**Kick-off: benchtop steam autoclave**

University, school and small clinical laboratories want to sterilise glassware, instruments and bottled liquids on benches that have a mains socket but no tap or drain. We will build 400 machines a year for them.

**Load and cycle.** It works in saturated steam at 121 and 134 °C. The chamber holds at least 55 L. It takes flasks 240 mm high, instruments 440 mm long, and 8 kg on a tray. From cold and empty it reaches 121 °C within 30 minutes. It carries at least 5 L of its own water and prints a record of every run.

**Place.** Benches are 900 mm deep and 900 mm high. With the door shut and the cord left out, the machine may be 800 mm wide and 900 mm deep. It may stand 600 mm high, so that people can still reach its top. Four people lift it at 25 kg each, so 100 kg dry is the aim. Supply is 230 V on a 15 A circuit, plug NEMA 6-15.

**Door.** Nobody should need more than 70 N to open or shut it, and when open it leaves the whole mouth clear. It must not open on a chamber under pressure, even if the controller has failed. With the pressure gone, service staff must be able to open it without power.

**Pressure.** Every vessel is proof-tested with water at 1.5 times its rated pressure.

**Money.** Works cost is 3,000 euros at most, with no more than 250,000 euros of tooling over the first five years.

**Who makes it.** We are a mid-sized maker of laboratory equipment, with our own machining, sheet-metal, welding, polishing, powder-coating and assembly shops. Regular suppliers cover forgings, extrusions, castings of all kinds, plastic and rubber mouldings, spinnings, springs, heat treatment, plating, wire harnesses, circuit boards and standard fittings.

# The design

**A round vessel lying down**

Saturated steam at 134 °C stands about 2.0 bar above the room. Above that I want a thermostat that trips at 140 °C, which is 2.6 bar, and then a safety valve. So the rating is 2.8 bar and the proof test 4.2.

An upright chamber, wide enough to lay 440 mm instruments flat, could fit under 600 mm. But on a 900 mm bench its mouth would stand about 1.4 m above the floor, and people would have to lift an 8 kg load over the rim. A square chamber uses its space better, but with the section of a 381 mm bore its walls are 338 mm wide. Held to 100 MPa they need √(0.44 × 0.28 × 338² / 100) = 12 mm of steel, over 60 kg for four walls. A round shell in 3 mm sees 0.28 × 190.5 / 3 = 18 MPa and weighs 14 kg. With a 100 kg aim that settles it: a horizontal cylinder of 381 mm bore, loaded from the front. The shell is 490 mm long, and with the dished end the chamber holds about 64 L.

Chamber, door disc, rack and tray are 316; the gasket is blue silicone. The shell is laser cut, rolled and seam welded. The end is spun, which asks for a 40 mm knuckle and a straight skirt of 20 mm. At the mouth sits a ring of rolled flat bar, 25 mm wide and 49.5 mm deep, whose face is ground after welding. The ring is screwed to the front plate. Behind, the shell slides in a saddle, because it grows nearly 1 mm in length when hot.

**Holding 36.5 kN with a door that people push by hand**

Steam reaches the root of the gasket's lip, at a radius of 203.6 mm, so the door carries 0.28 × π × 203.6² = 36.5 kN. A ring of hand-tightened bolts would hold it, but no one will turn them for every run. A bayonet door needs machined lugs right round its 440 mm and drags the seal as it turns. I choose a flat disc, 15 mm thick, on two horizontal beams. Each beam has a hinge on the left and a hook on the right, so four points carry the load: 9.7 kN at each hinge and 8.6 kN at each hook.

The gasket stands 4 mm out of the disc and the closed gap is 1.5 mm, so its lip bends by 2.5 mm. Steam then presses it on. The user only pushes the door home; a geared motor does the squeezing. It turns an upright shaft by 84 degrees, and cranks and links swing both hooks behind rollers on the catch forks.

The links stop 6 degrees past dead centre, with the cranks' toes on the disc. At 2.8 bar a hook's links push with 8.6 × 38 / 23 = 14.2 kN. Over a 19 mm crank that is 14.2 × 19 × sin 6° = 28 N m toward locked, 56 N m for the two. The motor's clutch slips at 6 N m, so above 0.3 bar it cannot open the door, even without friction. A separate pressure switch cuts the motor's supply at 0.05 bar. Without power, a 6 mm hexagon key turns the shaft from below the cover.

The forks sit on two investment-cast yokes welded round the ring. Forks cut from plate would need many welds, each pulling the pins out of line; a casting brings both forks in one piece, and the bores are reamed in line afterwards. At the ring's surface a catch fork sees 8.6 kN × 84 mm on a section of 45 × 29.5 mm: 111 MPa. The beam cheeks are laser-cut duplex 1.4462. Pins, hooks, cranks and links are hardened 420, because they run on each other or bend over short spans.

**Water without a tap**

A separate boiler would be a second pressure vessel, with mass and cost to match. I boil the water on the chamber's floor. 1.7 L wets 60 degrees of the shell, and 51 once 0.6 L has boiled off; two 1,250 W band heaters are wound over 45 degrees, so the winding stays covered. A dam behind the door keeps the water off the gasket.

The reservoir stands to the right of the vessel under a filler in the cabinet's top. An overflow pipe sets its level at 6.2 L. It ends under the base, so after topping up during a run, up to 1.7 L of hot water can spill onto the bench. It needs a longer lower end, as only 2 mm stands out for a hose to grip, and a hose to a catch can; neither is in the model yet. Steam and used water go back into it through a copper coil that ends under water, and the safety valve blows sideways inside it too. The filler has no lid, so if that valve blows for long, steam will rise from the filler. It needs a lid, and the reservoir a vent down the back that takes all this steam and ends low, well to the side of the fan, main switch and cord. A safe way out for this steam is missed: the vent's bore has to be worked out from the valve's full flow, and the lid's catch from the pressure that this leaves in the reservoir. Control board, 24 V supply, contactor and relay sit ahead of the reservoir on an aluminium partition, which also cools the relay. Gauge, display, keys and a 57 mm printer share a column beside the door. Valves, pump, sensors, fittings, motor and printer are bought.

**Spending the tooling where the shape needs it**

At 400 a year, 250,000 euros comes to 125 euros a machine over five years. The crowned door cover, column, flap and filler collar take injection moulds: even walls, draft along the pull, and sloping shut-offs at the cover's notches. The reservoir is a plain hollow box, so it is rotationally moulded and drilled afterwards. Chassis, rack and tray are laser cut and folded, with holes clear of the bends. The cabinet is turret punched, which forms its louvres too. The gasket groove is milled after the beams are welded to the disc, so that weld distortion is cut away.

**Building it up**

The vessel is welded and proof-tested, then gets its heaters and fittings. Feet, pump and water valves go on the base, then the front plate, the vessel from behind, the saddle, the hoses beneath and the jacket. Electrics, column and reservoir follow, then relief pipe, rear panel and rack. The finished door is hung on its pins, and its cover is lowered onto its guide pins. Cabinet and collar close the machine.

**Against the brief**

- Temperatures: met by rating; 134 °C needs 2.0 of 2.8 bar.
- Chamber: met, 64 L. A flask has 268 mm under the sensor tips once the probe leads are laid aside, and the tray is 493 mm long inside.
- Tray load: met on the lower level, with about 60 MPa in a rail; hot 316 yields at about 165. The upper rails leave 298 mm between them and need a wider tray than this one of 280; the same load there brings about 116 MPa in a rack frame.
- Heating: to be tested. 49 kg of steel and 1.7 L of water need about 3.2 MJ, 21 minutes at 2.5 kW before losses and the steam that drives out the air. If that took the whole 0.6 L, 1.3 MJ more, the 30 minutes would be used up; both have to be worked out first.
- Bottled liquids: open. With the pressure gone they can still boil over or burst their bottles. The load probes are there; a lock that waits for them to cool has to be worked out.
- Water: met, 6.2 L. Record: the printer is in; that it prints every run is to be tested.
- Size: met, 727 wide over louvres and screw heads, 544 high, 783 deep from raised band to switch lever. The open door needs some 70 mm more on the left.
- Mass: missed, 114 kg. The deep ring and the water and safety parts cost it; it needs a fifth lifter or a hoist. The lead plugs in at the lock motor, so that the door can travel apart: its disc alone weighs 17 kg, which leaves 97. None of this is agreed yet; failing that, 14 kg must come off.
- Supply: met, on a circuit that feeds nothing else. The US electrical code allows one plug-in machine 80% of its circuit, 12 A. Heaters of 1,500 W would bring the draw to about 13.5 A; with 1,250 W each, heaters and 24 V supply draw (2,500 + 100) / 230 = 11.3 A.
- Door force: to be tested; I expect up to 25 N. Clear mouth: met, the door opens 100 degrees and its cover 92, and the disc then stands 25 mm beside the bore.
- Locking under pressure: provided against motor and controller, to be tested; missed for the release key. At 0.5 bar the lock resists it with only 10 N m and the clutch with 6, which a strong hand can overcome, so staff must first read zero on the gauge. A piston driven by chamber pressure must block the shaft against the key, to be tested. How it reaches from the vessel to a shaft that rides on the door has to be worked out. Release without power: to be tested.
- Proof pressure: to be tested. Outside the hardened parts, the highest stress I find is in the outer beam cheek where the disc ends, about 140 MPa at 2.8 bar and 210 at proof. 304 yields at about 210 and would leave no margin, so the cheeks are duplex 1.4462, which yields at 460. Its welds need a trial, and I want strain gauges there on the first door. That makes the catch fork the weakest place: 1.5 × 111 = 167 MPa at proof, against about 200 for cast 316.
- Works cost and tooling: not costed; both need quotes before release. The rotational mould, the folded chassis and the cast yokes serve them.

Some weak spots remain. With all feet under the base, about 150 N on the open door's free corner would tip the machine, by my estimate. So the front left foot stands 100 mm further forward than the right one, below the cover, on a steel arm welded under the base. From the line on which the machine then tips, its weight has a lever of 0.136 m and the push one of 0.51 m: 1,120 × 0.136 / 0.51 = 300 N. More than that still tips it, so a bracket that ties the base to the bench must be designed before release. The right foot stays back, because its arm would run through the cover's finger grip. The tray has no stop and must be carried beyond 240 mm. The rails need a stop short of that, which holds it level until its front is lifted. This is missed: the stop's shape has to be worked out together with the tray's side play between the rails, so that it catches on both sides and never jams. A little condensate stays in front of the dam and has to be wiped out.

The model that follows doesn't have the filler's lid and the reservoir's vent, the overflow's hose and catch can, the lock for hot liquids, the piston against the release key, the tray's stop or the bracket to the bench. I won't release it until they are in.

design.py (build123d, millimetres) builds the pieces and their assembly, and ends with product, the parts list, where each made piece names the folder of its shop programs. Its other words: bodies: what moves as one, the first standing still; joins: how the copies of a body hold; joints: a tree, each at 0 in the pose drawn; after: joints that move first; holds_by: the pair that keeps a setting, or hand, or load; loose: taken away before the rest moves; flexible: thin and springy; stops: copies that meet at the end of a range; loops: pins that close a linkage; followers: pushed along until they touch; cables: drawn only; order: each copy with the way it comes from, and how far; show: about six seconds of the product at work; comes_out: pulls right out; along: threaded on before the wire is fixed; bends: pressed aside as the other moves; carries: the load of its use; yearly: how many are made in a year; spec: the ratings, loads, sizes and flows of such a product. Part 1 of 3:

FILE: design.py
"""Benchtop steam autoclave: 15-inch chamber, 64 L, 2.8 bar, 2.5 kW, with a motor-locked door."""
from functools import cache
from math import asin, atan2, cos, degrees, radians, sin, sqrt

from build123d import *


# Cabinet; the front plate's face is y = 0
WIDTH, DEPTH, TOP, UNDER = 719, 670, 541, 40
SKIN, PLATE, BASE_T, REAR_PLATE, FLANGE = 1, 2, 3, 1, 25
FLOOR = UNDER + BASE_T
FEET, ARM_FOOT = [(52, 610), (535, 40), (535, 610)], (34, -60)
ARM_W, ARM_T, ARM_DROP, ARM_L = 50, 12, 3, 112  # the front left foot's arm; it steps down to pass below the cover
FRONT_SIDE_SCREWS = [(35, z) for z in (116, 292, 468)]
BASE_SIDE_SCREWS = [(y, 70) for y in (125, 360, 595)]
FRONT_FOOT_SCREWS = [(x, 16) for x in (90, 270, 450, 630)]
REAR_FOOT_SCREWS = [(x, DEPTH - 17) for x in (90, 360, 630)]
REAR_TOP_SCREWS = [(x, TOP - 15) for x in (90, 360, 630)]
CLINCH_HOLE = 5.4  # for M4 self-clinching nuts
EDGE_BREAK = 0.25  # brushed onto the cut edges of the outer panels, which are gripped to lift the unit
LOUVRE_L, LOUVRE_W, LOUVRE_H = 80, 10, 5
LOUVRES = [(y, 480 - 16 * row) for y in (135, 265) for row in (*range(5), *range(7, 16))]
FILLER, FILLER_D, COLLAR_H = (605, 437), 86, 14

# Vessel, about its axis
AX, AZ = 301, 295
BORE_R, WALL = 190.5, 3
SHELL_R, RING_R, RING_FACE = BORE_R + WALL, 218.5, -8
RING_BACK, YOKE_BACK = 41.5, 31.5  # the ring is deep enough that the catch forks do not twist it into the shell
SHELL_FRONT, SHELL_END, SKIRT, KNUCKLE, CROWN = -5, 485, 20, 40, 381
CROWN_Y = SHELL_END + SKIRT - sqrt((CROWN - KNUCKLE) ** 2 - (BORE_R - KNUCKLE) ** 2)
RING_SCREW_R, SADDLE_Y, SADDLE_R = 231, 470, 208
DAM_Y, DAM_L, DAM_TOP, DAM_SCREW_Y = 5, 41, -158, 17
SADDLE_SCREWS = [(AX + dx, SADDLE_Y + 20) for dx in (-110, 110)]
G14, G14_PITCH, SOCKET_D, SOCKET_H, PORT_D = 13.16, 1.337, 22, 18, 12  # ports are G1/4, ISO 228
G18, G18_PITCH = 9.73, 0.907
PORTS = {"left probe": (-13, 70), "right probe": (13, 70), "thermostat": (-23, 115), "sensor": (23, 115),
         "transducer": (-45, 80), "interlock": (-65, 80), "air": (-55, 118), "vent": (40, 80), "gauge": (65, 115),
         "water": (180, 112), "electrode": (190, 72)}  # degrees from the top, y
FILL_LEVEL = -165  # 1.7 L wets 60 degrees of the shell, and 51 once 0.6 L has boiled off
HEATER_YS, HEATER_W, HEATER_T, HEATER_TURN, JACKET_T = (215, 380), 160, 4, 125, 20

# Rack and tray, about the vessel's axis
TRAY_W, TRAY_L, TRAY_H, TRAY_Y, TRAY_Z = 280, 495, 25, 22, -120
RAIL_L, RAIL_Y, RAIL_T, RACK_YS, TONGUE_W = 465, 25, 1.5, (40, 470), 60
LEVELS = [(142.5, TRAY_Z - RAIL_T), (181, 0.5)]  # outer corner of a rail: x, z

# Door: two beams, each with a hinge at one end and a hook at the other
BEAM_DZ, BEAM_GAP, CHEEK_T, FORK_GAP, FORK_H, EAR_R = 125, 25, 10, 29, 45, 14
BEAM_ZS = (AZ + BEAM_DZ, AZ - BEAM_DZ)
DISC_R, DISC_T, DISC_FACE = 220, 15, RING_FACE - 1.5
DISC_BACK = DISC_FACE - DISC_T
GROOVE_R, GROOVE_W, GROOVE_H, RECESS_H, GASKET_H = 208.5, 9, 8, 3, 12  # the recess for the lip lies inside the groove
HINGE, CATCH, HOOK, SHAFT = Vector(67, -30), Vector(564, -48), Vector(526, -48), Vector(450, -44)
PIN_HOLE, PIN_D, SHAFT_HOLE, SHAFT_D, BUSH_D, ROLLER_D = 14, 13.95, 16, 15.95, 18, 20
DOOR_SWING, HEEL_R, FORK_FLOOR = 100, 21, 17
HOOK_T, LINK_TURN = 16, 13
CRANK_T, CRANK_R, CRANK_TURN, LOCK_SWING = 15, 19, 19, 84  # locked 6 degrees past dead centre
LINK_L, LINK_T, LINK_PIN_D, LINK_HOLE, CROSS_PIN, HUB_PIN_Z = 61, 4, 12, 12.05, 5, 27
KEY_Z, KEY_FLATS, KEY_DEPTH = 48, 6.1, 8  # the lock shaft's lower end takes a 6 mm hexagon key, ISO 2936
MOTOR_SCREWS = [(SHAFT.X - 45, AZ + dz) for dz in (-30, 30)]
LEAD_CLIP = (150, AZ - 10)
SWITCH, STRIKER_T, BUTTON_D, BUTTON_H, DRAIN, DOOR_GLAND = (402, 510), 3, 5, 2, (511, 92), (40, 289)

# Front: cover and column share one crowned face and one raised band
MID_Z, FRONT_TOP, BULGE, PLAN_R, SIDE_R = 289, 538, 83, 4300, 1950
BAND_STEP, BAND_HALF, BAND_R, BAND_X = 6, 140, 6800, -30
SHELL_T, COVER_W, COVER_BACK, GRIP_Y, COLUMN_X = 3, 580, -4, -56, 588
CORNER_R, INSIDE_R, NOTCH_DRAFT = 3, SHELL_T / 2, 3  # the mould's halves shut on each other at the notches' draft
PIVOT, PIVOT_ZS, PIVOT_D, PIVOT_CLIP_Z = Vector(11, -19), (497, 75), 6, 5.3
COVER_HINGE_SCREWS, COVER_LIFT = [(41, 18), (57, 18)], 8  # the hinges slide down in slots, and the cover with them onto its guide pins
BAR_X, BAR_Y, BAR_SCREW_ZS = 16, -46, (120, 289, 458)
GUIDE_D, GUIDE_DZ, GUIDE_X, GUIDE_Y, GUIDE_L = 10, 30, 461, -61, 80
GUIDE_SCREWS = [(x, z + GUIDE_DZ + 12) for z in BEAM_ZS for x in (GUIDE_X + 15, GUIDE_X + GUIDE_L - 15)]
RIB_DZ, LEAD_HOLE = 188, (653, 300)
GAUGE, KEYPAD, KEYPAD_D = (653, 440), (653, 217), 55
KEY_AT, KEY_TOP, KEY_TRAVEL = {"start": (15, 0), 1: (-11, 10), -1: (-11, -10)}, 2, 0.5
DOME_D, DOME_T, DOME_RISE, DOME_SEAT, PIP_D, PIP_H = 12, 0.06, 0.45, 0.4, 3, 0.3  # a snap dome stands on the keypad's circuit under each key
DOME_TOP, KEY_CONTACT = DOME_SEAT + DOME_RISE + DOME_T, DOME_SEAT + DOME_RISE - KEY_TRAVEL
GAUGE_SEAT, GAUGE_FLOOR, GAUGE_UNION_L = -58, -34, 36
DISPLAY, DISPLAY_W, DISPLAY_H, DISPLAY_Y, DISPLAY_SEAT = (651, 350), 74, 57, -68, -57
DISPLAY_SCREWS = [(dx, dz) for dx in (-43, 43) for dz in (-26, 26)]
SPACERS = {56: 25, 515: 45}  # height: length of the spacers behind the column
COLUMN_SCREWS = [(x, z) for z in SPACERS for x in (622, 686)]
POCKET_X0, POCKET_X1, POCKET_TOP, POCKET_FLOOR = 600, 706, 174, -37
FLAP_Y, FLAP_Z, FLAP_SWING, SLOT_Z = -46.5, 50, 79.5, 138
PRINTER, PRINTER_SIDE, PRINTER_SCREW_DZ = (645, 114), 76, 48

# Water side
TANK_W, TANK_L, TANK_H, TANK_T, TANK_Z, TANK_MOUTH = 160, 220, 255, 4, 250, 100
TANK_FLOOR, TANK_TOP = TANK_Z + TANK_T, TANK_Z + TANK_H
TANK_PORTS, FLOAT = [(-20, 25), (15, 12)], (50, 13)  # to the pump, to the drain; the float switch
OVERFLOW, OVERFLOW_D, OVERFLOW_Z = (50, 70), 10, 452  # holds the level at 6.2 L
INLET_Z, EXHAUST_X, RELIEF_X, GROMMET_HOLE = 470, 556, 585, 14  # both hot pipes come in above the water
STAND_W, STAND_L = 166, 250
STAND_SCREWS = [(FILLER[0] + dx, FILLER[1] + side * (STAND_L / 2 + 13)) for dx in (-60, 60) for side in (-1, 1)]
COIL, COIL_R, COIL_PITCH, COIL_TURNS, PIPE_D, PIPE_BORE, PIPE_BEND, RELIEF_BEND = (604, 400), 32, 12, 11, 8, 6, 32, 24
HOSE_D, HOSE_Z, FILL_X, RETURN_X, VALVE_Y, PUMP_Y, VENT_R, ELBOW_R = 6, 66, 442, 482, 238, 335, 26, 14
CHECK_Y, CHECK_L, SAFETY_Y = 275, 40, 455
VALVE_EARS = [(-20, -8), (20, 8)]
WET_SCREWS = [(x + dx, VALVE_Y + dy) for x in (FILL_X, RETURN_X) for dx, dy in VALVE_EARS] + [(FILL_X + dx, PUMP_Y) for dx in (-27, 27)]

# Electric side
PARTITION_X, PARTITION_L, PARTITION_TOP = 582, 278, 400
PARTITION_FOOT_SCREWS = [(PARTITION_X + 14, y) for y in (110, 240)]
PARTITION_FRONT_SCREWS = [(PARTITION_X + 15, z) for z in (260, 380)]
SUPPLY, RELAY, CONTACTOR, SUPPLY_EAR, RELAY_EAR, CONTACTOR_EAR = (150, 125), (170, 225), (88, 228), 71, 24, 30
POWER_SCREWS = [(at[0] + side * ear, at[1]) for at, ear in ((SUPPLY, SUPPLY_EAR), (RELAY, RELAY_EAR), (CONTACTOR, CONTACTOR_EAR)) for side in (-1, 1)]
BOARD, BOARD_L, BOARD_W, BOARD_T, STANDOFF_H = (70, 285), 195, 100, 1.6, 10
BOARD_HOLES = [(x, y) for x in (5, BOARD_L / 2, BOARD_L - 5) for y in (5, BOARD_W - 5)]
PLUG_ROWS = {BOARD_W - 7: ["display", "keypad", "motor", "interlock", "switch", "transducer", "left probe", "right probe", "sensor", "electrode"],
             7: ["printer", "supply", "relay", "contactor", "vent", "fill", "return", "pump", "fan", "float"]}
PLUGS = {name: (17 + 16.5 * i + 10.5 * (i > 4), y) for y, row in PLUG_ROWS.items() for i, name in enumerate(row)}
FAN, BREAKER, INLET = (640, 430), (660, 170), (660, 95)
BASE_EARTHS, REAR_EARTH, FRONT_EARTH, CABINET_EARTH, PARTITION_EARTH, VESSEL_EARTH = [(680, 620), (595, 625)], (615, 95), (690, 250), (630, 400), (255, 90), (550, 170)
FAN_SCREWS = [(dx, dz) for dx in (-35.75, 35.75) for dz in (-35.75, 35.75)]  # 80 mm fan, holes at 71.5

UP = (Align.CENTER, Align.CENTER, Align.MIN)


def polar(r, angle):
    return Vector(r * cos(radians(angle)), r * sin(radians(angle)))


def block(x0, x1, y0, y1, z0, z1):
    return Solid.make_box(x1 - x0, y1 - y0, z1 - z0, Plane((x0, y0, z0)))


def rod(d, a, b):
    way = Vector(b) - Vector(a)
    return Solid.make_cylinder(d / 2, way.length, Plane(a, z_dir=way))


def stack(z, *steps):
    """Round steps (diameter, end) along z; a negative diameter is a hexagon across flats."""
    with BuildPart() as p:
        for d, end in steps:
            with BuildSketch(Plane.XY.offset(z)):
                Circle(d / 2) if d > 0 else RegularPolygon(-d / 2, 6, major_radius=False)
            extrude(amount=end - z)
            z = end
    return p.part


def outline(*corners):
    """A face from corners (x, y) or (x, y, radius)."""
    with BuildSketch() as s:
        Polygon(*[c[:2] for c in corners])
        for x, y, r in (c for c in corners if len(c) == 3):
            fillet(s.vertices().sort_by_distance((x, y, 0))[0], r)
    face = s.face()
    return face if face.normal_at().Z > 0 else -face


def patch(x0, x1, z0, z1, r):
    return outline((x0, z0, r), (x1, z0, r), (x1, z1, r), (x0, z1, r))


def drafted(face, y0, y1, draft):
    """An outline in (x, z), full size at y0, that narrows toward y1."""
    solid = Plane.XZ * Solid.extrude_taper(face, (0, 0, abs(y1 - y0)), draft)
    return Pos(0, y0) * (solid if y1 < y0 else solid.mirror(Plane.XZ))


def pan(length, width, t, right=0, back=0, left=0, front=0):
    """Sheet on z = 0 with walls of these heights folded up, inside radius t."""
    x0, x1, y0, y1 = 2 * t * bool(left), length - 2 * t * bool(right), 2 * t * bool(front), width - 2 * t * bool(back)
    corners = [Vector(x1, y0), Vector(x1, y1), Vector(x0, y1), Vector(x0, y0)]
    with BuildPart() as p:
        add(block(x0, x1, y0, y1, 0, t))
        for high, a, b in zip((right, back, left, front), corners, corners[1:] + corners[:1]):
            if high:
                with BuildSketch(Plane(a, x_dir=(b - a).cross(Vector(0, 0, 1)), z_dir=a - b)):
                    add(outline((-t, 0), (2 * t, 0, 2 * t), (2 * t, high), (t, high), (t, t, t), (-t, t)))
                extrude(amount=-(b - a).length)
    return p.part


def deburred(sheet, t, edge):
    """Sheet of the thickness t with its cut edges broken on both sides, but for the short ends of flanges."""
    cut = [f for f in sheet.faces() if f.area / t < f.outer_wire().length / 2 and (f.area / t > 50 or len(f.edges()) == 4)]
    return sheet.chamfer(edge, None, [e for f in cut for e in f.edges() if abs(e.length - t) > 0.01]) if edge else sheet


def bores(d, axis, spots, start, end):
    """Holes along one axis, at spots given in the two other coordinates."""
    return [rod(d, (*s[:axis], start, *s[axis:]), (*s[:axis], end, *s[axis:])) for s in spots]


def pipe(d, bore, bend, points):
    with BuildPart() as p:
        with BuildLine() as path:
            FilletPolyline(*points, radius=bend) if len(points) > 2 else Line(*points)
        with BuildSketch(Plane(points[0], z_dir=Vector(points[1]) - Vector(points[0]))):
            Circle(d / 2)
            Circle(bore / 2, mode=Mode.SUBTRACT)
        sweep(path=path.wire())
    return p.part


def facing(at, way):
    return Plane(at, z_dir=way).location


def port(name, lift=SOCKET_H):
    angle, y = PORTS[name]
    return Rot(0, angle, 0) * Pos(0, y, SHELL_R + lift)


def around(at, offsets):
    return [(at[0] + a, at[1] + b) for a, b in offsets]


VESSEL = Pos(AX, 0, AZ)
FRONTWARD, REARWARD = Rot(90, 0, 0), Rot(-90, 0, 0)
REAR_PORT = Pos(0, CROWN_Y + CROWN + WALL) * REARWARD
RING_SCREWS = [(AX + v.X, AZ + v.Y) for v in (polar(RING_SCREW_R, 45 * i) for i in range(8))]
CRANK_PIN = SHAFT + polar(CRANK_R, CRANK_TURN)
TAIL = CRANK_PIN + polar(LINK_L, LINK_TURN) - HOOK
GUIDE_OPEN = HINGE + (HOOK - HINGE).rotate(Axis.Z, -DOOR_SWING) - PIVOT
COVER_SWING = degrees(asin((HOOK.Y - PIVOT.Y) / GUIDE_OPEN.length) - atan2(GUIDE_OPEN.Y, GUIDE_OPEN.X))
REAR_FACE = DEPTH - SKIN
BASE_NUTS = FRONT_FOOT_SCREWS + REAR_FOOT_SCREWS + SADDLE_SCREWS + STAND_SCREWS + WET_SCREWS + PARTITION_FOOT_SCREWS
HINGE_SCREWS = [(x, z + dz) for z in PIVOT_ZS for x, dz in COVER_HINGE_SCREWS]
VENT_AT, GAUGE_AT, AIR_AT = [(VESSEL * port(name, SOCKET_H + r)).position for name, r in (("vent", VENT_R), ("gauge", ELBOW_R), ("air", ELBOW_R))]
AIR_FILTER = (AIR_AT.X, AIR_AT.Z)
FLOAT_AT, OVERFLOW_AT = around(FILLER, [FLOAT, OVERFLOW])


# Chassis and cabinet

def make_base(edge=EDGE_BREAK):
    with BuildPart() as p:
        add(Pos(SKIN, 52, UNDER) * pan(WIDTH - 2 * SKIN, DEPTH - 80, BASE_T, right=45, left=45))
        add(block(SKIN + 2 * BASE_T, WIDTH - SKIN - 2 * BASE_T, 5, DEPTH - 5, UNDER, FLOOR))
        add(deburred(p.part, BASE_T, edge), mode=Mode.REPLACE)
        for d, spots in ((CLINCH_HOLE, BASE_NUTS), (4, BASE_EARTHS), (12.5, FEET), (OVERFLOW_D + 4, [OVERFLOW_AT])):
            add(bores(d, 2, spots, 0, FLOOR), mode=Mode.SUBTRACT)
        add(bores(CLINCH_HOLE, 0, BASE_SIDE_SCREWS, 0, WIDTH), mode=Mode.SUBTRACT)
    return p.part


def make_foot_arm():  # welded under the base; carries the front left foot forward, against the pull of the open door
    step = 7 - ARM_FOOT[1]
    with BuildPart() as p:
        with BuildSketch(Plane.YZ):
            add(outline((-20, 0), (step + ARM_L, 0), (step + ARM_L, ARM_T), (step, ARM_T), (step, ARM_T - ARM_DROP, 2), (-20, ARM_T - ARM_DROP)))
        extrude(amount=ARM_W / 2, both=True)
        fillet(p.edges().filter_by(Axis.Z).group_by(Axis.Y)[0], 10)
        Hole(5)
    return p.part


def make_front_plate():
    with BuildPart() as p:
        add(Plane((WIDTH - SKIN, 0, FLOOR), (-1, 0, 0), (0, 1, 0)) * pan(WIDTH - 2 * SKIN, TOP - SKIN - FLOOR, PLATE, 50, FLANGE, 50, FLANGE))
        with BuildSketch(Plane.XZ):
            with Locations((AX, AZ)):
                Circle(RING_R + 0.5)
            for z in BEAM_ZS:
                for x0, x1 in ((HINGE.X - 16, HINGE.X + 16), (504, CATCH.X + 16)):
                    add(patch(x0, x1, z - FORK_H / 2 - 1.5, z + FORK_H / 2 + 1.5, 1))
            with Locations(around((0, COVER_LIFT / 2), HINGE_SCREWS)):
                SlotCenterToCenter(COVER_LIFT, 4.5, rotation=90)
            with Locations(PRINTER):
                RectangleRounded(PRINTER_SIDE + 4, PRINTER_SIDE + 4, 3)
        extrude(amount=-PLATE, mode=Mode.SUBTRACT)
        for d, spots in ((5.5, RING_SCREWS), (4.5, PARTITION_FRONT_SCREWS + COLUMN_SCREWS), (4, [FRONT_EARTH]),
                         (12.5, [SWITCH, DRAIN, DOOR_GLAND]), (25, [GAUGE, LEAD_HOLE])):
            add(bores(d, 1, spots, 0, PLATE), mode=Mode.SUBTRACT)
        add(bores(CLINCH_HOLE, 0, FRONT_SIDE_SCREWS, 0, WIDTH) + bores(4.5, 2, FRONT_FOOT_SCREWS, 0, FLOOR + PLATE), mode=Mode.SUBTRACT)
    return p.part


def make_rear_panel(edge=EDGE_BREAK):
    with BuildPart() as p:
        add(Pos(SKIN, REAR_FACE, FLOOR) * FRONTWARD * pan(WIDTH - 2 * SKIN, TOP - SKIN - FLOOR, REAR_PLATE, *[FLANGE] * 4))
        with BuildSketch(Plane.XZ.offset(-REAR_FACE)):
            with Locations(FAN):
                with GridLocations(0, 8, 1, 8):
                    SlotOverall(60, 5)
        extrude(amount=REAR_PLATE, mode=Mode.SUBTRACT)
        add(deburred(p.part, REAR_PLATE, edge), mode=Mode.REPLACE)
        for d, spots in ((12.5, [AIR_FILTER, BREAKER]), (16.5, [INLET]), (4, [REAR_EARTH]), (5.5, around(FAN, FAN_SCREWS))):
            add(bores(d, 1, spots, REAR_FACE - REAR_PLATE, REAR_FACE), mode=Mode.SUBTRACT)
        add(bores(4.5, 2, REAR_FOOT_SCREWS, 0, FLOOR + PLATE) + bores(CLINCH_HOLE, 1, REAR_TOP_SCREWS, 0, DEPTH), mode=Mode.SUBTRACT)
    return p.part


def make_cabinet(louvres=LOUVRES, edge=EDGE_BREAK):
    hood = Solid.make_wedge(LOUVRE_L, LOUVRE_H, LOUVRE_W, LOUVRE_H, 0, LOUVRE_L - LOUVRE_H, 0)
    places = [Plane((WIDTH, y + LOUVRE_L / 2, z - LOUVRE_W / 2), (0, -1, 0), (0, 0, 1)) for y, z in louvres]
    with BuildPart() as p:
        add(Pos(0, DEPTH, TOP) * Rot(180, 0, 0) * deburred(pan(WIDTH, DEPTH - 2, SKIN, right=TOP - UNDER, left=TOP - UNDER, front=FLANGE), SKIN, edge))
        add(bores(4.5, 1, REAR_TOP_SCREWS, 0, DEPTH) + bores(4, 0, [CABINET_EARTH], 0, SKIN), mode=Mode.SUBTRACT)
        add(bores(4.5, 0, FRONT_SIDE_SCREWS + BASE_SIDE_SCREWS, 0, WIDTH) + bores(FILLER_D + 0.5, 2, [FILLER], TOP - SKIN, TOP), mode=Mode.SUBTRACT)
        if places:
            add([at * hood for at in places])
            add([Pos(-SKIN, 0) * (at * hood) for at in places], mode=Mode.SUBTRACT)
    return p.part


def make_filler_collar():
    r = FILLER_D / 2
    with BuildPart() as p:
        with BuildSketch(Plane.XZ):
            add(outline((r, 0), (r + 10, 0), (r + 9.9, 3, 1.5), (r - 2.3, 3, 2), (r - 2.6, -COLLAR_H), (r - 0.25, -COLLAR_H)))
        revolve(axis=Axis.Z)
    return p.part


def make_filler_seal():  # plugs the reservoir's mouth and grips the collar, so that water and vapour stay out of the cabinet
    plug, grip, top = TANK_MOUTH / 2 + 0.5, FILLER_D / 2 - 0.7, TOP - SKIN - TANK_TOP
    with BuildPart() as p:
        with BuildSketch(Plane.XZ):
            add(outline((plug - 4, -7), (plug - 1, -7), (plug, -TANK_T), (plug, 0), (plug + 6, 0), (plug + 6, 3), (plug - 0.5, 3, 1),
                        (grip + 4, top - 12), (grip + 3.5, top), (grip, top), (grip, top - 12), (plug - 4, 0)))
        revolve(axis=Axis.Z)
    return p.part


def make_partition():  # the relay's heat sink
    with BuildPart() as p:
        add(Plane((PARTITION_X, PLATE, FLOOR), (0, 1, 0), (1, 0, 0)) * pan(PARTITION_L, PARTITION_TOP - FLOOR, PLATE, left=24, front=22))
        add([block(0, WIDTH, 0, 60, 0, 200)], mode=Mode.SUBTRACT)
        standoffs = [(BOARD[0] + x, BOARD[1] + y) for x, y in BOARD_HOLES]
        add(bores(CLINCH_HOLE, 0, POWER_SCREWS, 0, WIDTH) + bores(4.2, 0, standoffs, 0, WIDTH) + bores(4, 0, [PARTITION_EARTH], 0, WIDTH), mode=Mode.SUBTRACT)
        add(bores(CLINCH_HOLE, 1, PARTITION_FRONT_SCREWS, 0, 10) + bores(4.5, 2, PARTITION_FOOT_SCREWS, 0, 50), mode=Mode.SUBTRACT)
    return p.part


def tank_floor_holes(high):
    return bores(12.5, 2, [*TANK_PORTS, FLOAT], 0, high) + bores(16.5, 2, [OVERFLOW], 0, high)


def make_tank_stand():
    half, high, t = STAND_L / 2, TANK_Z - FLOOR, PLATE
    side = [(half + 22, 0), (half + 22, t), (half, t, t), (half, high, 2 * t)]
    under = [(half - t, high - t, t), (half - t, 0, 2 * t)]
    flip = lambda corners: [(-c[0], *c[1:]) for c in reversed(corners)]
    with BuildPart() as p:
        with BuildSketch(Plane.YZ):
            add(outline(*side, *flip(side), *flip(under), *under))
        extrude(amount=STAND_W / 2, both=True)
        add(tank_floor_holes(high) + bores(4.5, 2, [(x - FILLER[0], y - FILLER[1]) for x, y in STAND_SCREWS], 0, t), mode=Mode.SUBTRACT)
    return p.part


def make_saddle():  # goes all round the shell and holds it down against the open door; the shell slides in it as it grows with heat
    with BuildPart() as p:
        add(Pos(AX - 150, SADDLE_Y, FLOOR) * pan(300, 32, WALL, front=115))
        add(bores(2 * SADDLE_R, 1, [(AX, AZ)], SADDLE_Y, SADDLE_Y + WALL))
        add(bores(2 * SHELL_R + 1, 1, [(AX, AZ + 0.5)], 0, DEPTH) + bores(4.5, 2, SADDLE_SCREWS, 0, 60), mode=Mode.SUBTRACT)
    return p.part


# Pressure vessel

def make_ring():
    with BuildPart() as p:
        with BuildSketch(Plane.XZ.offset(-RING_FACE)):
            Circle(RING_R)
            Circle(SHELL_R, mode=Mode.SUBTRACT)
        extrude(amount=RING_FACE - RING_BACK)
    return p.part


def make_shell():  # sprung into the ring before its seam is welded
    with BuildPart() as p:
        with BuildSketch(Plane.XZ.offset(-SHELL_FRONT)):
            Circle(SHELL_R)
            Circle(BORE_R, mode=Mode.SUBTRACT)
        extrude(amount=SHELL_FRONT - SHELL_END)
        add([port(name, -2 * WALL) * Solid.make_cylinder(PORT_D / 2, 3 * WALL) for name in PORTS], mode=Mode.SUBTRACT)
    return p.part


def dome(grow):
    """The torispherical end, solid, so much larger than its inside."""
    knuckle, crown = Vector(BORE_R - KNUCKLE, SHELL_END + SKIRT), Vector(0, CROWN_Y)
    blend, side, apex = knuckle + (knuckle - crown).normalized() * (KNUCKLE + grow), knuckle + Vector(KNUCKLE + grow, 0), crown + Vector(0, CROWN + grow)
    with BuildPart() as p:
        with BuildSketch():
            with BuildLine():
                Polyline(apex, (0, SHELL_END), (side.X, SHELL_END), side)
                RadiusArc(side, blend, -KNUCKLE - grow)
                RadiusArc(blend, apex, -CROWN - grow)
            make_face()
        revolve(axis=Axis.Y)
    return p.part


def make_dished_end():
    with BuildPart() as p:
        add(dome(WALL))
        add([dome(0), rod(PORT_D, (0, 0, 0), (0, DEPTH, 0))], mode=Mode.SUBTRACT)
    return p.part


def make_dam():  # close behind the door, whose condensate spills back over it; the slot in its ledge locates the rack
    half = sqrt(BORE_R ** 2 - (DAM_TOP - 2 * PLATE) ** 2) - 0.5
    with BuildPart() as p:
        add(Pos(half, 0, DAM_TOP) * Rot(0, 180, 0) * pan(2 * half, DAM_L, PLATE, front=DAM_TOP + BORE_R))
        add(rod(2 * BORE_R - 0.2, (0, 0, 0), (0, DAM_L, 0)), mode=Mode.INTERSECT)
        add(bores(4, 2, [(0, DAM_SCREW_Y - DAM_Y)], DAM_TOP - PLATE, DAM_TOP), mode=Mode.SUBTRACT)
        add(block(-TONGUE_W / 2 - 1, TONGUE_W / 2 + 1, RACK_YS[0] - DAM_Y - WALL - 1, RACK_YS[0] - DAM_Y + 1, DAM_TOP - PLATE, DAM_TOP), mode=Mode.SUBTRACT)
    return p.part


def make_socket():
    with BuildPart() as p:
        Cylinder(SOCKET_D / 2, SOCKET_H, align=UP)
        chamfer(p.edges().sort_by(Axis.Z)[-1], 1)
        Hole(G14 / 2)
    return p.part


def make_ring_tab():
    with BuildPart() as p:
        with BuildSketch():
            add(outline((RING_R - RING_SCREW_R, -9), (9, -9, 4), (9, 9, 4), (RING_R - RING_SCREW_R, 9)))
        extrude(amount=8)
        Hole(2.5)
    return p.part


def yoke(side, pin, inner, floor, ear_foot):
    """A bow that is welded round the ring, with two forks for upright pins. x counts outward from the vessel's axis."""
    x = abs(pin.X - AX)
    with BuildPart() as p:
        with BuildSketch(Plane.XZ.offset(-PLATE)):
            Circle(RING_SCREW_R + 11)
            Polygon((0, 0), polar(400, -49), polar(400, 49), mode=Mode.INTERSECT)
        extrude(amount=PLATE - YOKE_BACK)
        for z in (-BEAM_DZ, BEAM_DZ):
            with BuildSketch(Plane.XY.offset(z)):
                add(outline((150, PLATE), (inner, PLATE), (inner, floor), (x + EAR_R, floor), (x + EAR_R, YOKE_BACK, 8), (150, YOKE_BACK)) if floor < 0
                    else outline((150, PLATE), (x + EAR_R, PLATE), (x + EAR_R, YOKE_BACK, 8), (150, YOKE_BACK)))
            extrude(amount=FORK_H / 2, both=True)
            with BuildSketch(Plane.XY.offset(z + FORK_GAP / 2), Plane.XY.offset(z - FORK_H / 2)):
                add(outline((ear_foot, PLATE), (x - EAR_R, pin.Y), (x + EAR_R, pin.Y), (x + EAR_R, PLATE)))
                with Locations((x, pin.Y)):
                    Circle(EAR_R)
            extrude(amount=(FORK_H - FORK_GAP) / 2)
        add(rod(2 * RING_R + 0.4, (0, 0, 0), (0, 50, 0)), mode=Mode.SUBTRACT)
    return p.part if side > 0 else p.part.mirror(Plane.YZ)


def drilled_yoke(casting, side, pin):
    with BuildPart() as p:
        add(casting)
        add(bores(PIN_HOLE, 2, [(pin.X - AX, pin.Y)], -200, 200), mode=Mode.SUBTRACT)
        spots = [(x - AX, z - AZ) for x, z in RING_SCREWS if side * (x - AX) > 1]
        add(bores(5, 1, spots, PLATE, PLATE + 13) + bores(4.2, 1, spots, PLATE, PLATE + 16), mode=Mode.SUBTRACT)
    return p.part


HINGE_YOKE = (-1, HINGE, AX - HINGE.X - EAR_R, HINGE.Y + FORK_FLOOR, AX - HINGE.X - EAR_R)
CATCH_YOKE = (1, CATCH, 0, PLATE, CATCH.X - AX - 22)


def make_hinge_yoke():
    return drilled_yoke(yoke(*HINGE_YOKE), -1, HINGE)


def make_catch_yoke():
    return drilled_yoke(yoke(*CATCH_YOKE), 1, CATCH)


def make_rack_frame():  # stands on its lower corners; lifted by 6, its tongue passes over the dam and it clears the bore by 2 or more
    (low_x, low_z), (high_x, high_z) = LEVELS
    with BuildPart() as p:
        with BuildSketch(Plane.XZ):
            with Locations((0, -4)):
                Circle(BORE_R - 3)
            Circle(179, mode=Mode.SUBTRACT)
            add(outline((160, high_z), (184, high_z), (179, -36)))
            add(outline((0, high_z), (high_x, high_z), (high_x, 20), (176, 32), (0, 32)), mode=Mode.SUBTRACT)
            add(outline((0, -145), (115, -145), (low_x + 2, low_z), (118, low_z), (106, -135), (0, -135)))
            add(outline((0, low_z), (low_x, low_z, 2 * RAIL_T), (low_x, -90), (0, -90)), mode=Mode.SUBTRACT)
            add(outline((0, -145), (200, -145), (200, 65), (0, 65)), mode=Mode.INTERSECT)
            add(outline((0, -140), (0, DAM_TOP - 3), (TONGUE_W / 2, DAM_TOP - 3, 1), (TONGUE_W / 2, -140)))
            mirror(about=Plane.YZ)
        extrude(amount=WALL)
    return p.part


def make_rack_rail():
    return pan(RAIL_L, 32, RAIL_T, front=16)


def make_tray():
    return pan(TRAY_W, TRAY_L, 1, *[TRAY_H] * 4)


# Door and lock

def make_door_disc():
    with BuildPart() as p:
        with BuildSketch():
            r0, r1, floor = GROOVE_R - GROOVE_W / 2, GROOVE_R + GROOVE_W / 2, DISC_FACE - GROOVE_H
            Polygon((0, DISC_BACK), (DISC_R, DISC_BACK), (DISC_R, DISC_FACE), (r1, DISC_FACE), (r1, floor), (r0, floor),
                    (r0, DISC_FACE - RECESS_H), (r0 - GROOVE_W, DISC_FACE - RECESS_H), (r0 - GROOVE_W, DISC_FACE), (0, DISC_FACE))
        revolve(axis=Axis.Y)
        spots = [(x - AX, z - AZ) for x, z in MOTOR_SCREWS + [LEAD_CLIP]]
        add(bores(5, 1, spots, DISC_BACK, DISC_BACK + 9.5) + bores(4.2, 1, spots, DISC_BACK, DISC_BACK + 11.5), mode=Mode.SUBTRACT)
    return p.part


LIP_TIP = (GROOVE_R - 10.7, GASKET_H - 1.2)


def make_gasket():  # its foot is wedged in the groove; the ring bends the lip by 2.5, and steam gets under it and presses it on
    with BuildPart() as p:
        with BuildSketch(Plane.XZ):
            with Locations((GROOVE_R, 0)):
                w = GROOVE_W / 2
                add(outline((-w, 0), (w + 0.4, 0), (w + 0.1, 8), (w - 0.5, 8.5), (1.5 - w, 8.5, 4), (-w - 4.7, GASKET_H), (-w - 5.7, GASKET_H), (LIP_TIP[0] - GROOVE_R, LIP_TIP[1]), (-w - 0.4, 5.5)))
        revolve(axis=Axis.Z)
    return p.part


def make_beam_cheek():
    with BuildPart() as p:
        with BuildSketch():
            add(outline((97, DISC_BACK), (97, -54, 4), (170, -67), (HOOK.X + 16, -67, 15), (HOOK.X + 16, -40, 10), (HOOK.X + 8, DISC_BACK, 4)))
            for at, d in ((HOOK, PIN_HOLE), (SHAFT, SHAFT_HOLE)):
                with Locations(at):
                    Circle(d / 2, mode=Mode.SUBTRACT)
        extrude(amount=CHEEK_T)
    return p.part


def make_hinge_tongue():  # its heel meets the fork's floor when the door is wide open
    heel = polar(HEEL_R, DOOR_SWING + 180 - degrees(asin(FORK_FLOOR / HEEL_R)))
    with BuildPart() as p:
        with BuildSketch():
            add(outline((heel.X, heel.Y), (25, -20), (95, -29, 3), (95, 2, 3), (38, 2, 30), (9, 15, 14), (heel.X, 15, 14.5)))
        extrude(amount=BEAM_GAP / 2, both=True)
        Hole(BUSH_D / 2)
    return p.part


def make_hook():  # the finger goes behind the catch roller; the link holds the tail
    finger = ROLLER_D / 2 + 0.2  # on the roller at dead centre; past it, the gasket takes up the 0.2
    with BuildPart() as p:
        with BuildSketch():
            add(outline((-15, -15, 14), (15, -15, 14), (18, finger, 9), (42, finger, 10), (48, 13, 2), (44, 24, 6), (24, 35, 15), (-12, 35, 12)))
            Circle(PIN_HOLE / 2, mode=Mode.SUBTRACT)
            with Locations(TAIL):
                Circle(LINK_HOLE / 2, mode=Mode.SUBTRACT)
        extrude(amount=HOOK_T / 2, both=True)
    return p.part


def make_crank():  # two toes land on the disc, one at each end of the swing
    toe_r, toe_w = 21, 8
    lean = degrees(asin((DISC_BACK - SHAFT.Y - toe_w / 2) / toe_r))
    with BuildPart() as p:
        with BuildSketch():
            Circle(14)
            for r, angle, w in ((CRANK_R, 0, 20), (toe_r, lean - CRANK_TURN, toe_w), (toe_r, 180 - lean + LOCK_SWING - CRANK_TURN, toe_w)):
                with Locations(polar(r / 2, angle)):
                    SlotCenterToCenter(r, w, rotation=angle)
            Circle(SHAFT_HOLE / 2, mode=Mode.SUBTRACT)
            with Locations((CRANK_R, 0)):
                Circle(LINK_HOLE / 2, mode=Mode.SUBTRACT)
        extrude(amount=CRANK_T / 2, both=True)
        add(rod(CROSS_PIN, (0, -20, 0), (0, 20, 0)), mode=Mode.SUBTRACT)
    return p.part


def make_link():
    with BuildPart() as p:
        with BuildSketch():
            Rectangle(LINK_L, 14, align=(Align.MIN, Align.CENTER))
            with Locations((0, 0), (LINK_L, 0)):
                Circle(10)
                Circle(LINK_HOLE / 2, mode=Mode.SUBTRACT)
        extrude(amount=LINK_T / 2, both=True)
    return p.part


LINK_PIN_L = HOOK_T + 2 * LINK_T + 0.4


def make_link_pin():  # full size to its ends, and shut in by the beam's cheeks
    with BuildPart() as p:
        Cylinder(LINK_PIN_D / 2, LINK_PIN_L)
    return p.part


SHAFT_TOP, SHAFT_END, SHAFT_PINS = BEAM_DZ + FORK_H / 2, KEY_Z - AZ, (BEAM_DZ, -BEAM_DZ, HUB_PIN_Z)
KEY_PILOT, KEY_PILOT_L = KEY_FLATS + 0.2, KEY_DEPTH + 3


def make_lock_shaft():  # without power, a key from under the cover turns it against the motor's slip clutch
    with BuildPart() as p:
        add(stack(SHAFT_END, (SHAFT_D, SHAFT_TOP)))
        add(bores(CROSS_PIN, 1, [(0, z) for z in SHAFT_PINS], -10, 10), mode=Mode.SUBTRACT)
        add([stack(SHAFT_END, (KEY_PILOT, SHAFT_END + KEY_PILOT_L)), stack(SHAFT_END, (-KEY_FLATS, SHAFT_END + KEY_DEPTH))], mode=Mode.SUBTRACT)
    return p.part


HEAD_D, HEAD_H, CLIP_D, CLIP_W, PIN_L = 20, 3, 12, 1.35, FORK_H + 6  # groove for DIN 6799 size 12
CLIP_Z, GUIDE_H = -FORK_H - 0.8 - CLIP_W, GUIDE_DZ + 6 - FORK_H / 2


def make_clevis_pin(guide=0):
    with BuildPart() as p:
        add(stack(-PIN_L, (PIN_D, CLIP_Z), (CLIP_D, CLIP_Z + CLIP_W), (PIN_D, 0), (HEAD_D, HEAD_H), *[(GUIDE_D, guide)] * bool(guide)))
        ends = p.edges().filter_by(GeomType.CIRCLE).sort_by(Axis.Z)
        chamfer([ends[0], ends[-1]], 1)
    return p.part


def make_guide_pin():  # a hook's pivot, drawn out to lead the cover
    return make_clevis_pin(GUIDE_H)


ROLLER_L, ROLLER_BORE = FORK_GAP - 1, 14.1


def make_roller():
    with BuildPart() as p:
        Cylinder(ROLLER_D / 2, ROLLER_L, align=UP)
        Hole(ROLLER_BORE / 2)
    return p.part


def make_striker():
    with BuildPart() as p:
        with BuildSketch():
            add(outline((-42, -26, 3), (12, -10, 9), (12, 10, 9), (-42, 26, 3)))
        extrude(amount=STRIKER_T)
        Hole(BUTTON_D / 2)
    return p.part


# Cover and column

@cache
def crown(inset):
    """All that lies behind the front face, which is curved both ways."""
    with BuildPart() as p:
        with BuildSketch(Plane.YZ):
            with BuildLine():
                apex, sag = inset - BULGE, MID_Z ** 2 / (2 * SIDE_R)
                Bezier((apex + sag, 0), (apex - sag, MID_Z), (apex + sag, 2 * MID_Z))
                Polyline((apex + sag, 2 * MID_Z), (40, 2 * MID_Z), (40, 0), (apex + sag, 0))
            make_face()
        centre = Axis((0, PLAN_R - BULGE, 0), (0, 0, 1))
        revolve(axis=centre, revolution_arc=12)
    return Pos(WIDTH / 2, 0) * p.part.rotate(centre, -6)


def band(inset):
    with BuildSketch() as s:
        add(outline((-20, 0), (WIDTH + 20, 0), (WIDTH + 20, TOP), (-20, TOP)))
        for side in (-1, 1):
            with Locations((BAND_X, MID_Z + side * (BAND_HALF - BAND_R))):
                Circle(BAND_R - inset, mode=Mode.INTERSECT)
    return crown(inset - BAND_STEP) & drafted(s.face(), -55, -100, 5)


def front_body(face, back, inset):
    """The solid form of cover or column, so far inside its skin; one wall inside, it is the hollow, whose corners are round."""
    with BuildPart() as p:
        add([crown(inset), band(inset)])
        add(drafted(face, back, -100, 1), mode=Mode.INTERSECT)
        if inset == SHELL_T:
            fillet([e for e in p.edges() if e.center().Y < -45 and not e.is_interior], INSIDE_R)
    return p.part


def boss(x, z, y, d):
    return Solid.make_cone(d / 2, d / 2 + (y + 100) * 0.009, y + 100, Plane((x, y, z), z_dir=(0, -1, 0)))


@cache
def cover_body(inset):  # the lower edge dips at the free end, as a grip
    left, right, low, high, r = inset, COVER_W - inset, UNDER + inset, FRONT_TOP - inset, CORNER_R
    face = outline((left, low, r), (468, low, 200), (515, low - 5, 200), (right, low - 2, r), (right, high, r), (left, high, r))
    return front_body(face, COVER_BACK, inset)


def cover_notches():
    """Two round the catch forks, and a pair beside each door hinge; underneath, one for the fingers and one for the release key."""
    slot = outline((0, -6.6), (0, 6.6), (COVER_BACK - 9, 5.9, 5.5), (COVER_BACK - 9, -5.9, 5.5))
    pairs = [Plane.YZ.offset(-5) * Pos(0, z + dz) * Solid.extrude(slot, (0, 0, 10)) for z in BEAM_ZS for dz in (-14, 14)]
    forks = [drafted(outline((565, z - 35), (595, z - 35), (595, z + 28), (565, z + 28)), 0, -64, NOTCH_DRAFT) for z in BEAM_ZS]
    return forks + pairs + [drafted(outline((x0, 25), (x1, 25), (x1, 50), (x0, 50)), 0, GRIP_Y, NOTCH_DRAFT) for x0, x1 in ((494, 566), (SHAFT.X - 12, SHAFT.X + 12))]


def make_cover():
    rib = lambda x0, x1, z0, z1, y: drafted(outline((x0, z0), (x1, z0), (x1, z1), (x0, z1)), -90, y, 0.5)
    posts = [(BAR_X, z, BAR_Y) for z in BAR_SCREW_ZS] + [(x, z, GUIDE_Y) for x, z in GUIDE_SCREWS]
    with BuildPart() as inside:
        add([rib(45, COVER_W, z - 1.1, z + 1.1, -53) for z in (MID_Z - RIB_DZ, MID_Z + RIB_DZ)])
        add([rib(x - 0.9, x + 0.9, z - 9, z + 9, GUIDE_Y) for x, z in GUIDE_SCREWS])
        for x in (90, 190, 290, 390, 490):
            add([rib(x - 1.1, x + 1.1, MID_Z + RIB_DZ, TOP, -40), rib(x - 1.1, x + 1.1, 0, MID_Z - RIB_DZ, -46)])
        add(rib(548, 550.2, BEAM_ZS[1] + 35, BEAM_ZS[0] - 35, -35))
        add([rib(549, COVER_W, z - 1.1, z + 1.1, -35.5) for z in (BEAM_ZS[1] + 38, BEAM_ZS[0] - 38)])
        add([boss(*at, 7) for at in posts])
        add(cover_body(SHELL_T / 2), mode=Mode.INTERSECT)
    with BuildPart() as p:
        add(cover_body(0))
        add([cover_body(SHELL_T), *cover_notches()], mode=Mode.SUBTRACT)
        add(inside.part)
        add([rod(2.8, (x, y, z), (x, y - 8.4, z)) for x, z, y in posts], mode=Mode.SUBTRACT)
    return p.part


def make_cover_bar():  # its ends turn on the pins of the cover hinges, under their clips
    low, high = PIVOT_ZS[1] + 3, PIVOT_ZS[0] + 3 + PLATE
    with BuildPart() as p:
        add(Plane((BAR_X + 10, BAR_Y, low), (-1, 0, 0), (0, 1, 0)) * pan(21, high - low, PLATE, back=34, front=34))
        add(bores(PIVOT_D + 0.3, 2, [(PIVOT.X, PIVOT.Y)], 0, TOP) + bores(3.8, 1, [(BAR_X, z) for z in BAR_SCREW_ZS], BAR_Y, 0), mode=Mode.SUBTRACT)
    return p.part


def make_cover_hinge():  # cranked, so that the cover's side wall swings in behind it
    with BuildPart() as p:
        add(Pos(34, -10) * pan(30, 10, 3, back=30))
        with BuildSketch():
            add(outline((4, PIVOT.Y - 7, 6), (64, PIVOT.Y - 7, 12), (64, -8), (34, -8), (34, PIVOT.Y + 7, 3), (4, PIVOT.Y + 7, 6)))
        extrude(amount=3)
        add(bores(PIVOT_D - 0.04, 2, [(PIVOT.X, PIVOT.Y)], 0, 3) + bores(4, 1, COVER_HINGE_SCREWS, -3, 0), mode=Mode.SUBTRACT)
    return p.part


def make_guide_bracket():  # one at each beam, so that a pull does not twist the cover
    with BuildPart() as p:
        add(pan(GUIDE_L, 26, PLATE, front=20))
        with BuildSketch():
            with Locations((38, HOOK.Y - GUIDE_Y)):
                SlotCenterToCenter(58, GUIDE_D + 0.6)
        extrude(amount=PLATE, mode=Mode.SUBTRACT)
        add(bores(3.8, 1, [(x - GUIDE_X, z - BEAM_ZS[0] - GUIDE_DZ) for x, z in GUIDE_SCREWS[:2]], 0, PLATE), mode=Mode.SUBTRACT)
    return p.part


def keypad_plane():
    """The keypad's seat, 1 below the band's face."""
    way = Vector((KEYPAD[0] - WIDTH / 2) / PLAN_R, -1, (KEYPAD[1] - MID_Z) / SIDE_R)
    y = 1 - BULGE - BAND_STEP + (KEYPAD[0] - WIDTH / 2) * way.X / 2 + (KEYPAD[1] - MID_Z) * way.Z / 2
    return Plane((KEYPAD[0], y, KEYPAD[1]), Vector(0, 0, 1).cross(way), way)


@cache
def column_body(inset):
    g, w, h = inset, DISPLAY_W / 2, DISPLAY_H / 2
    with BuildPart() as dish:  # the gauge's dish and cup
        with BuildSketch(Plane((GAUGE[0], 0, GAUGE[1]))):
            add(outline((0, GAUGE_FLOOR + g), (20.3 + g, GAUGE_FLOOR + g, INSIDE_R + g), (20.6 + g, GAUGE_SEAT + g), (22 + g, GAUGE_SEAT + g), (35 + g, -78 + g), (0, -78 + g)))
        revolve(axis=Axis((GAUGE[0], 0, GAUGE[1]), (0, 1, 0)))
    with BuildPart() as bevel:  # the display's bevelled recess
        for y, corners in ((DISPLAY_Y, [(w, h), (w, h), (w, h), (w, h)]), (DISPLAY_Y - 16, [(w + 9, h + 32), (w + 6, h + 17), (w + 4, h + 3), (w + 6, h + 8)])):
            with BuildSketch(Plane((DISPLAY[0], y + g, DISPLAY[1]), (1, 0, 0), (0, -1, 0))):
                Polygon(*[(sx * (x + g / 2), sz * (z + g / 2)) for (x, z), (sx, sz) in zip(corners, ((-1, -1), (1, -1), (1, 1), (-1, 1)))])
        loft(ruled=True)
    pocket = drafted(outline((POCKET_X0 - g, 0), (POCKET_X1 + g, 0), (POCKET_X1 + g, POCKET_TOP + g), (POCKET_X0 - g, POCKET_TOP + g)), -74, POCKET_FLOOR + g, 0.6)
    with BuildPart() as p:
        add(front_body(patch(COLUMN_X + g, WIDTH - g, UNDER + g, FRONT_TOP - g, CORNER_R), 0, inset))
        add([dish.part, bevel.part, pocket], mode=Mode.SUBTRACT)
        on = lambda recess: [e for e in p.edges() if recess.distance_to(e @ 0.5) < 0.01]
        if inset == SHELL_T:
            fillet(on(pocket) + on(bevel.part) + [e for e in on(dish.part) if e.center().Y < GAUGE_SEAT], INSIDE_R)
        elif inset == 0:
            fillet([e for e in on(pocket) if e.is_interior], INSIDE_R)
    return p.part


FLAP_PIN, FLAP_EYE = 2.9, 3.2  # for 3 mm pins: their knurl bites in the column, their plain end is free in the flap

def column_moulding():
    printer_screws = [(PRINTER[0], PRINTER[1] + side * PRINTER_SCREW_DZ) for side in (-1, 1)]
    display_screws = [(DISPLAY[0] + dx, DISPLAY[1] + dz) for dx, dz in DISPLAY_SCREWS]
    with BuildPart() as inside:
        add([boss(x, z, -SPACERS[z], 8.4) for x, z in COLUMN_SCREWS] + [boss(x, z, DISPLAY_SEAT, 6) for x, z in display_screws] + [boss(x, z, POCKET_FLOOR + 10, 6) for x, z in printer_screws])
        add(column_body(SHELL_T / 2), mode=Mode.INTERSECT)
    with BuildPart() as p:
        add(column_body(0))
        add(column_body(SHELL_T), mode=Mode.SUBTRACT)
        add(inside.part)
        add([Solid.make_cone(1.75, 1.55, 20, Plane((x, -SPACERS[z], z), z_dir=(0, -1, 0))) & column_body(SHELL_T - 0.6) for x, z in COLUMN_SCREWS], mode=Mode.SUBTRACT)
        add(bores(2.3, 1, display_screws, DISPLAY_SEAT, DISPLAY_SEAT - 8.6) + bores(2.3, 1, printer_screws, POCKET_FLOOR, POCKET_FLOOR + 10), mode=Mode.SUBTRACT)
        add(bores(12.5, 1, [GAUGE], GAUGE_FLOOR, 0), mode=Mode.SUBTRACT)
        for at, w, h in ((DISPLAY, DISPLAY_W - 2, DISPLAY_H - 2), (PRINTER, PRINTER_SIDE + 1, PRINTER_SIDE + 1), (KEYPAD, 14, 4)):
            with BuildSketch(Plane.XZ):
                with Locations(at):
                    Rectangle(w, h)
            extrude(amount=100, mode=Mode.SUBTRACT)
        add(keypad_plane() * Solid.make_cone(KEYPAD_D / 2 + 0.2, KEYPAD_D / 2 + 0.7, 4), mode=Mode.SUBTRACT)
    return p.part


def make_column():
    with BuildPart() as p:
        add(column_moulding())
        add(bores(FLAP_PIN, 0, [(FLAP_Y, FLAP_Z)], 0, WIDTH), mode=Mode.SUBTRACT)  # pivots drilled from outside
    return p.part


FLAP_X0, FLAP_X1, FLAP_T = POCKET_X0 + 0.8, POCKET_X1 - 0.8, 2.5
MAGNET, MAGNET_Y = (PRINTER[0] + 25, 164), POCKET_FLOOR - 2  # lands on a flat steel keeper
ON_MAGNET = Pos(MAGNET[0], MAGNET_Y, MAGNET[1]) * FRONTWARD


def flap_moulding():
    with BuildPart() as p:
        add(crown(0))
        add(crown(FLAP_T), mode=Mode.SUBTRACT)
        for x in (FLAP_X0, FLAP_X1 - FLAP_T):  # cheeks
            add(drafted(outline((x, FLAP_Z - 6), (x + FLAP_T, FLAP_Z - 6), (x + FLAP_T, POCKET_TOP - 8), (x, POCKET_TOP - 8)), -75, FLAP_Y + 4.5, 0.6) & crown(1))
            fillet(p.edges(Select.NEW), FLAP_T / 2)
        add(boss(*MAGNET, MAGNET_Y - 0.5, 8.2) & crown(1))
        add([ON_MAGNET * stack(0, (6.1, 3)), ON_MAGNET * Solid.make_cone(2.85, 2.45, 40) & crown(FLAP_T)], mode=Mode.SUBTRACT)
        add(block(FLAP_X0, FLAP_X1, -100, 0, UNDER, POCKET_TOP - 1), mode=Mode.INTERSECT)
        add(block(PRINTER[0] - 34, PRINTER[0] + 34, -100, 0, SLOT_Z - 4, SLOT_Z + 4), mode=Mode.SUBTRACT)
    return p.part


def make_flap():
    with BuildPart() as p:
        add(flap_moulding())
        add(bores(FLAP_EYE, 0, [(FLAP_Y, FLAP_Z)], 0, WIDTH), mode=Mode.SUBTRACT)
    return p.part


def make_board():
    with BuildPart() as p:
        with BuildSketch():
            Rectangle(BOARD_L, BOARD_W, align=Align.MIN)
            with Locations(BOARD_HOLES):
                Circle(1.6, mode=Mode.SUBTRACT)
        extrude(amount=BOARD_T)
    return p.part


# Reservoir and pipes

def tank_body(inset):
    with BuildPart() as p:
        with Locations((0, 0, inset)):
            Box(TANK_W - 2 * inset, TANK_L - 2 * inset, TANK_H - 2 * inset, align=UP)
        fillet(p.edges(), 16 - inset)
    return p.part


TANK_INLETS = [facing((x, FILLER[1] + way * TANK_L / 2, INLET_Z), (0, -way, 0)) for x, way in ((EXHAUST_X, -1), (RELIEF_X, 1))]
ON_STAND = Pos(*FILLER, TANK_Z)


def make_reservoir():
    with BuildPart() as p:
        add(tank_body(0))
        add([tank_body(TANK_T), *tank_floor_holes(10), stack(TANK_H - 10, (TANK_MOUTH, TANK_H))], mode=Mode.SUBTRACT)
        add([ON_STAND.inverse() * at * stack(0, (GROMMET_HOLE, 10)) for at in TANK_INLETS], mode=Mode.SUBTRACT)
    return p.part


OVERFLOW_L, OVERFLOW_WALL = OVERFLOW_Z - UNDER + 2, 1


def make_overflow_pipe():  # stands in the reservoir and ends under the base
    with BuildPart() as p:
        Cylinder(OVERFLOW_D / 2, OVERFLOW_L, align=UP)
        Hole(OVERFLOW_D / 2 - OVERFLOW_WALL)
    return p.part


COIL_END = Vector(COIL[0], COIL[1] - COIL_R, TANK_FLOOR + PIPE_D / 2)
COIL_TOP = COIL_END.Z + COIL_PITCH * COIL_TURNS
COIL_PATH = [(EXHAUST_X, CHECK_Y + CHECK_L - 10, INLET_Z), (EXHAUST_X, COIL_END.Y, INLET_Z), (EXHAUST_X, COIL_END.Y, COIL_TOP), (COIL_END.X, COIL_END.Y, COIL_TOP)]
RELIEF_PATH = [(AX, REAR_PORT.position.Y + SOCKET_H + 14, AZ), (AX, DEPTH - 14, AZ), (RELIEF_X, DEPTH - 14, INLET_Z), (RELIEF_X, SAFETY_Y + 14, INLET_Z)]
CAPILLARY_PATH = [GAUGE_AT + Vector(0, 6, 0), GAUGE_AT + Vector(0, 40, 0), (GAUGE[0], GAUGE_AT.Y + 40, GAUGE[1]), (GAUGE[0], GAUGE_FLOOR + 12 + GAUGE_UNION_L, GAUGE[1])]
CAPILLARY_D, CAPILLARY_BORE, CAPILLARY_BEND = 3, 1.5, 12


def make_coil():  # cools both steam and blown-down water; it falls all the way and ends level, under water, on the reservoir's floor
    helix = Pos(*COIL, COIL_TOP) * Rot(0, 0, -90) * Rot(180, 0, 0) * Edge.make_helix(COIL_PITCH, COIL_PITCH * COIL_TURNS, COIL_R, lefthand=True)
    with BuildPart() as p:
        with BuildSketch(Plane(COIL_PATH[-1], z_dir=(1, 0, 0))):
            Circle(PIPE_D / 2)
            Circle(PIPE_BORE / 2, mode=Mode.SUBTRACT)
        sweep(path=helix, is_frenet=True)
        add(pipe(PIPE_D, PIPE_BORE, PIPE_BEND, COIL_PATH))
    return p.part


def make_relief_pipe():  # rises from the dished end to the safety valve in the reservoir
    return pipe(PIPE_D, PIPE_BORE, RELIEF_BEND, RELIEF_PATH)


def make_capillary():
    return pipe(CAPILLARY_D, CAPILLARY_BORE, CAPILLARY_BEND, CAPILLARY_PATH)


def tank_hose(i, z):
    x, y = around(FILLER, TANK_PORTS)[i]
    return [(x, y, TANK_Z - 14), (x, y, z)]


def make_hose(points, d=HOSE_D):
    return pipe(d, d - 2, 6 * d, points)


TEE_Y, BRANCH_Y = PORTS["water"][1], CHECK_Y - 16
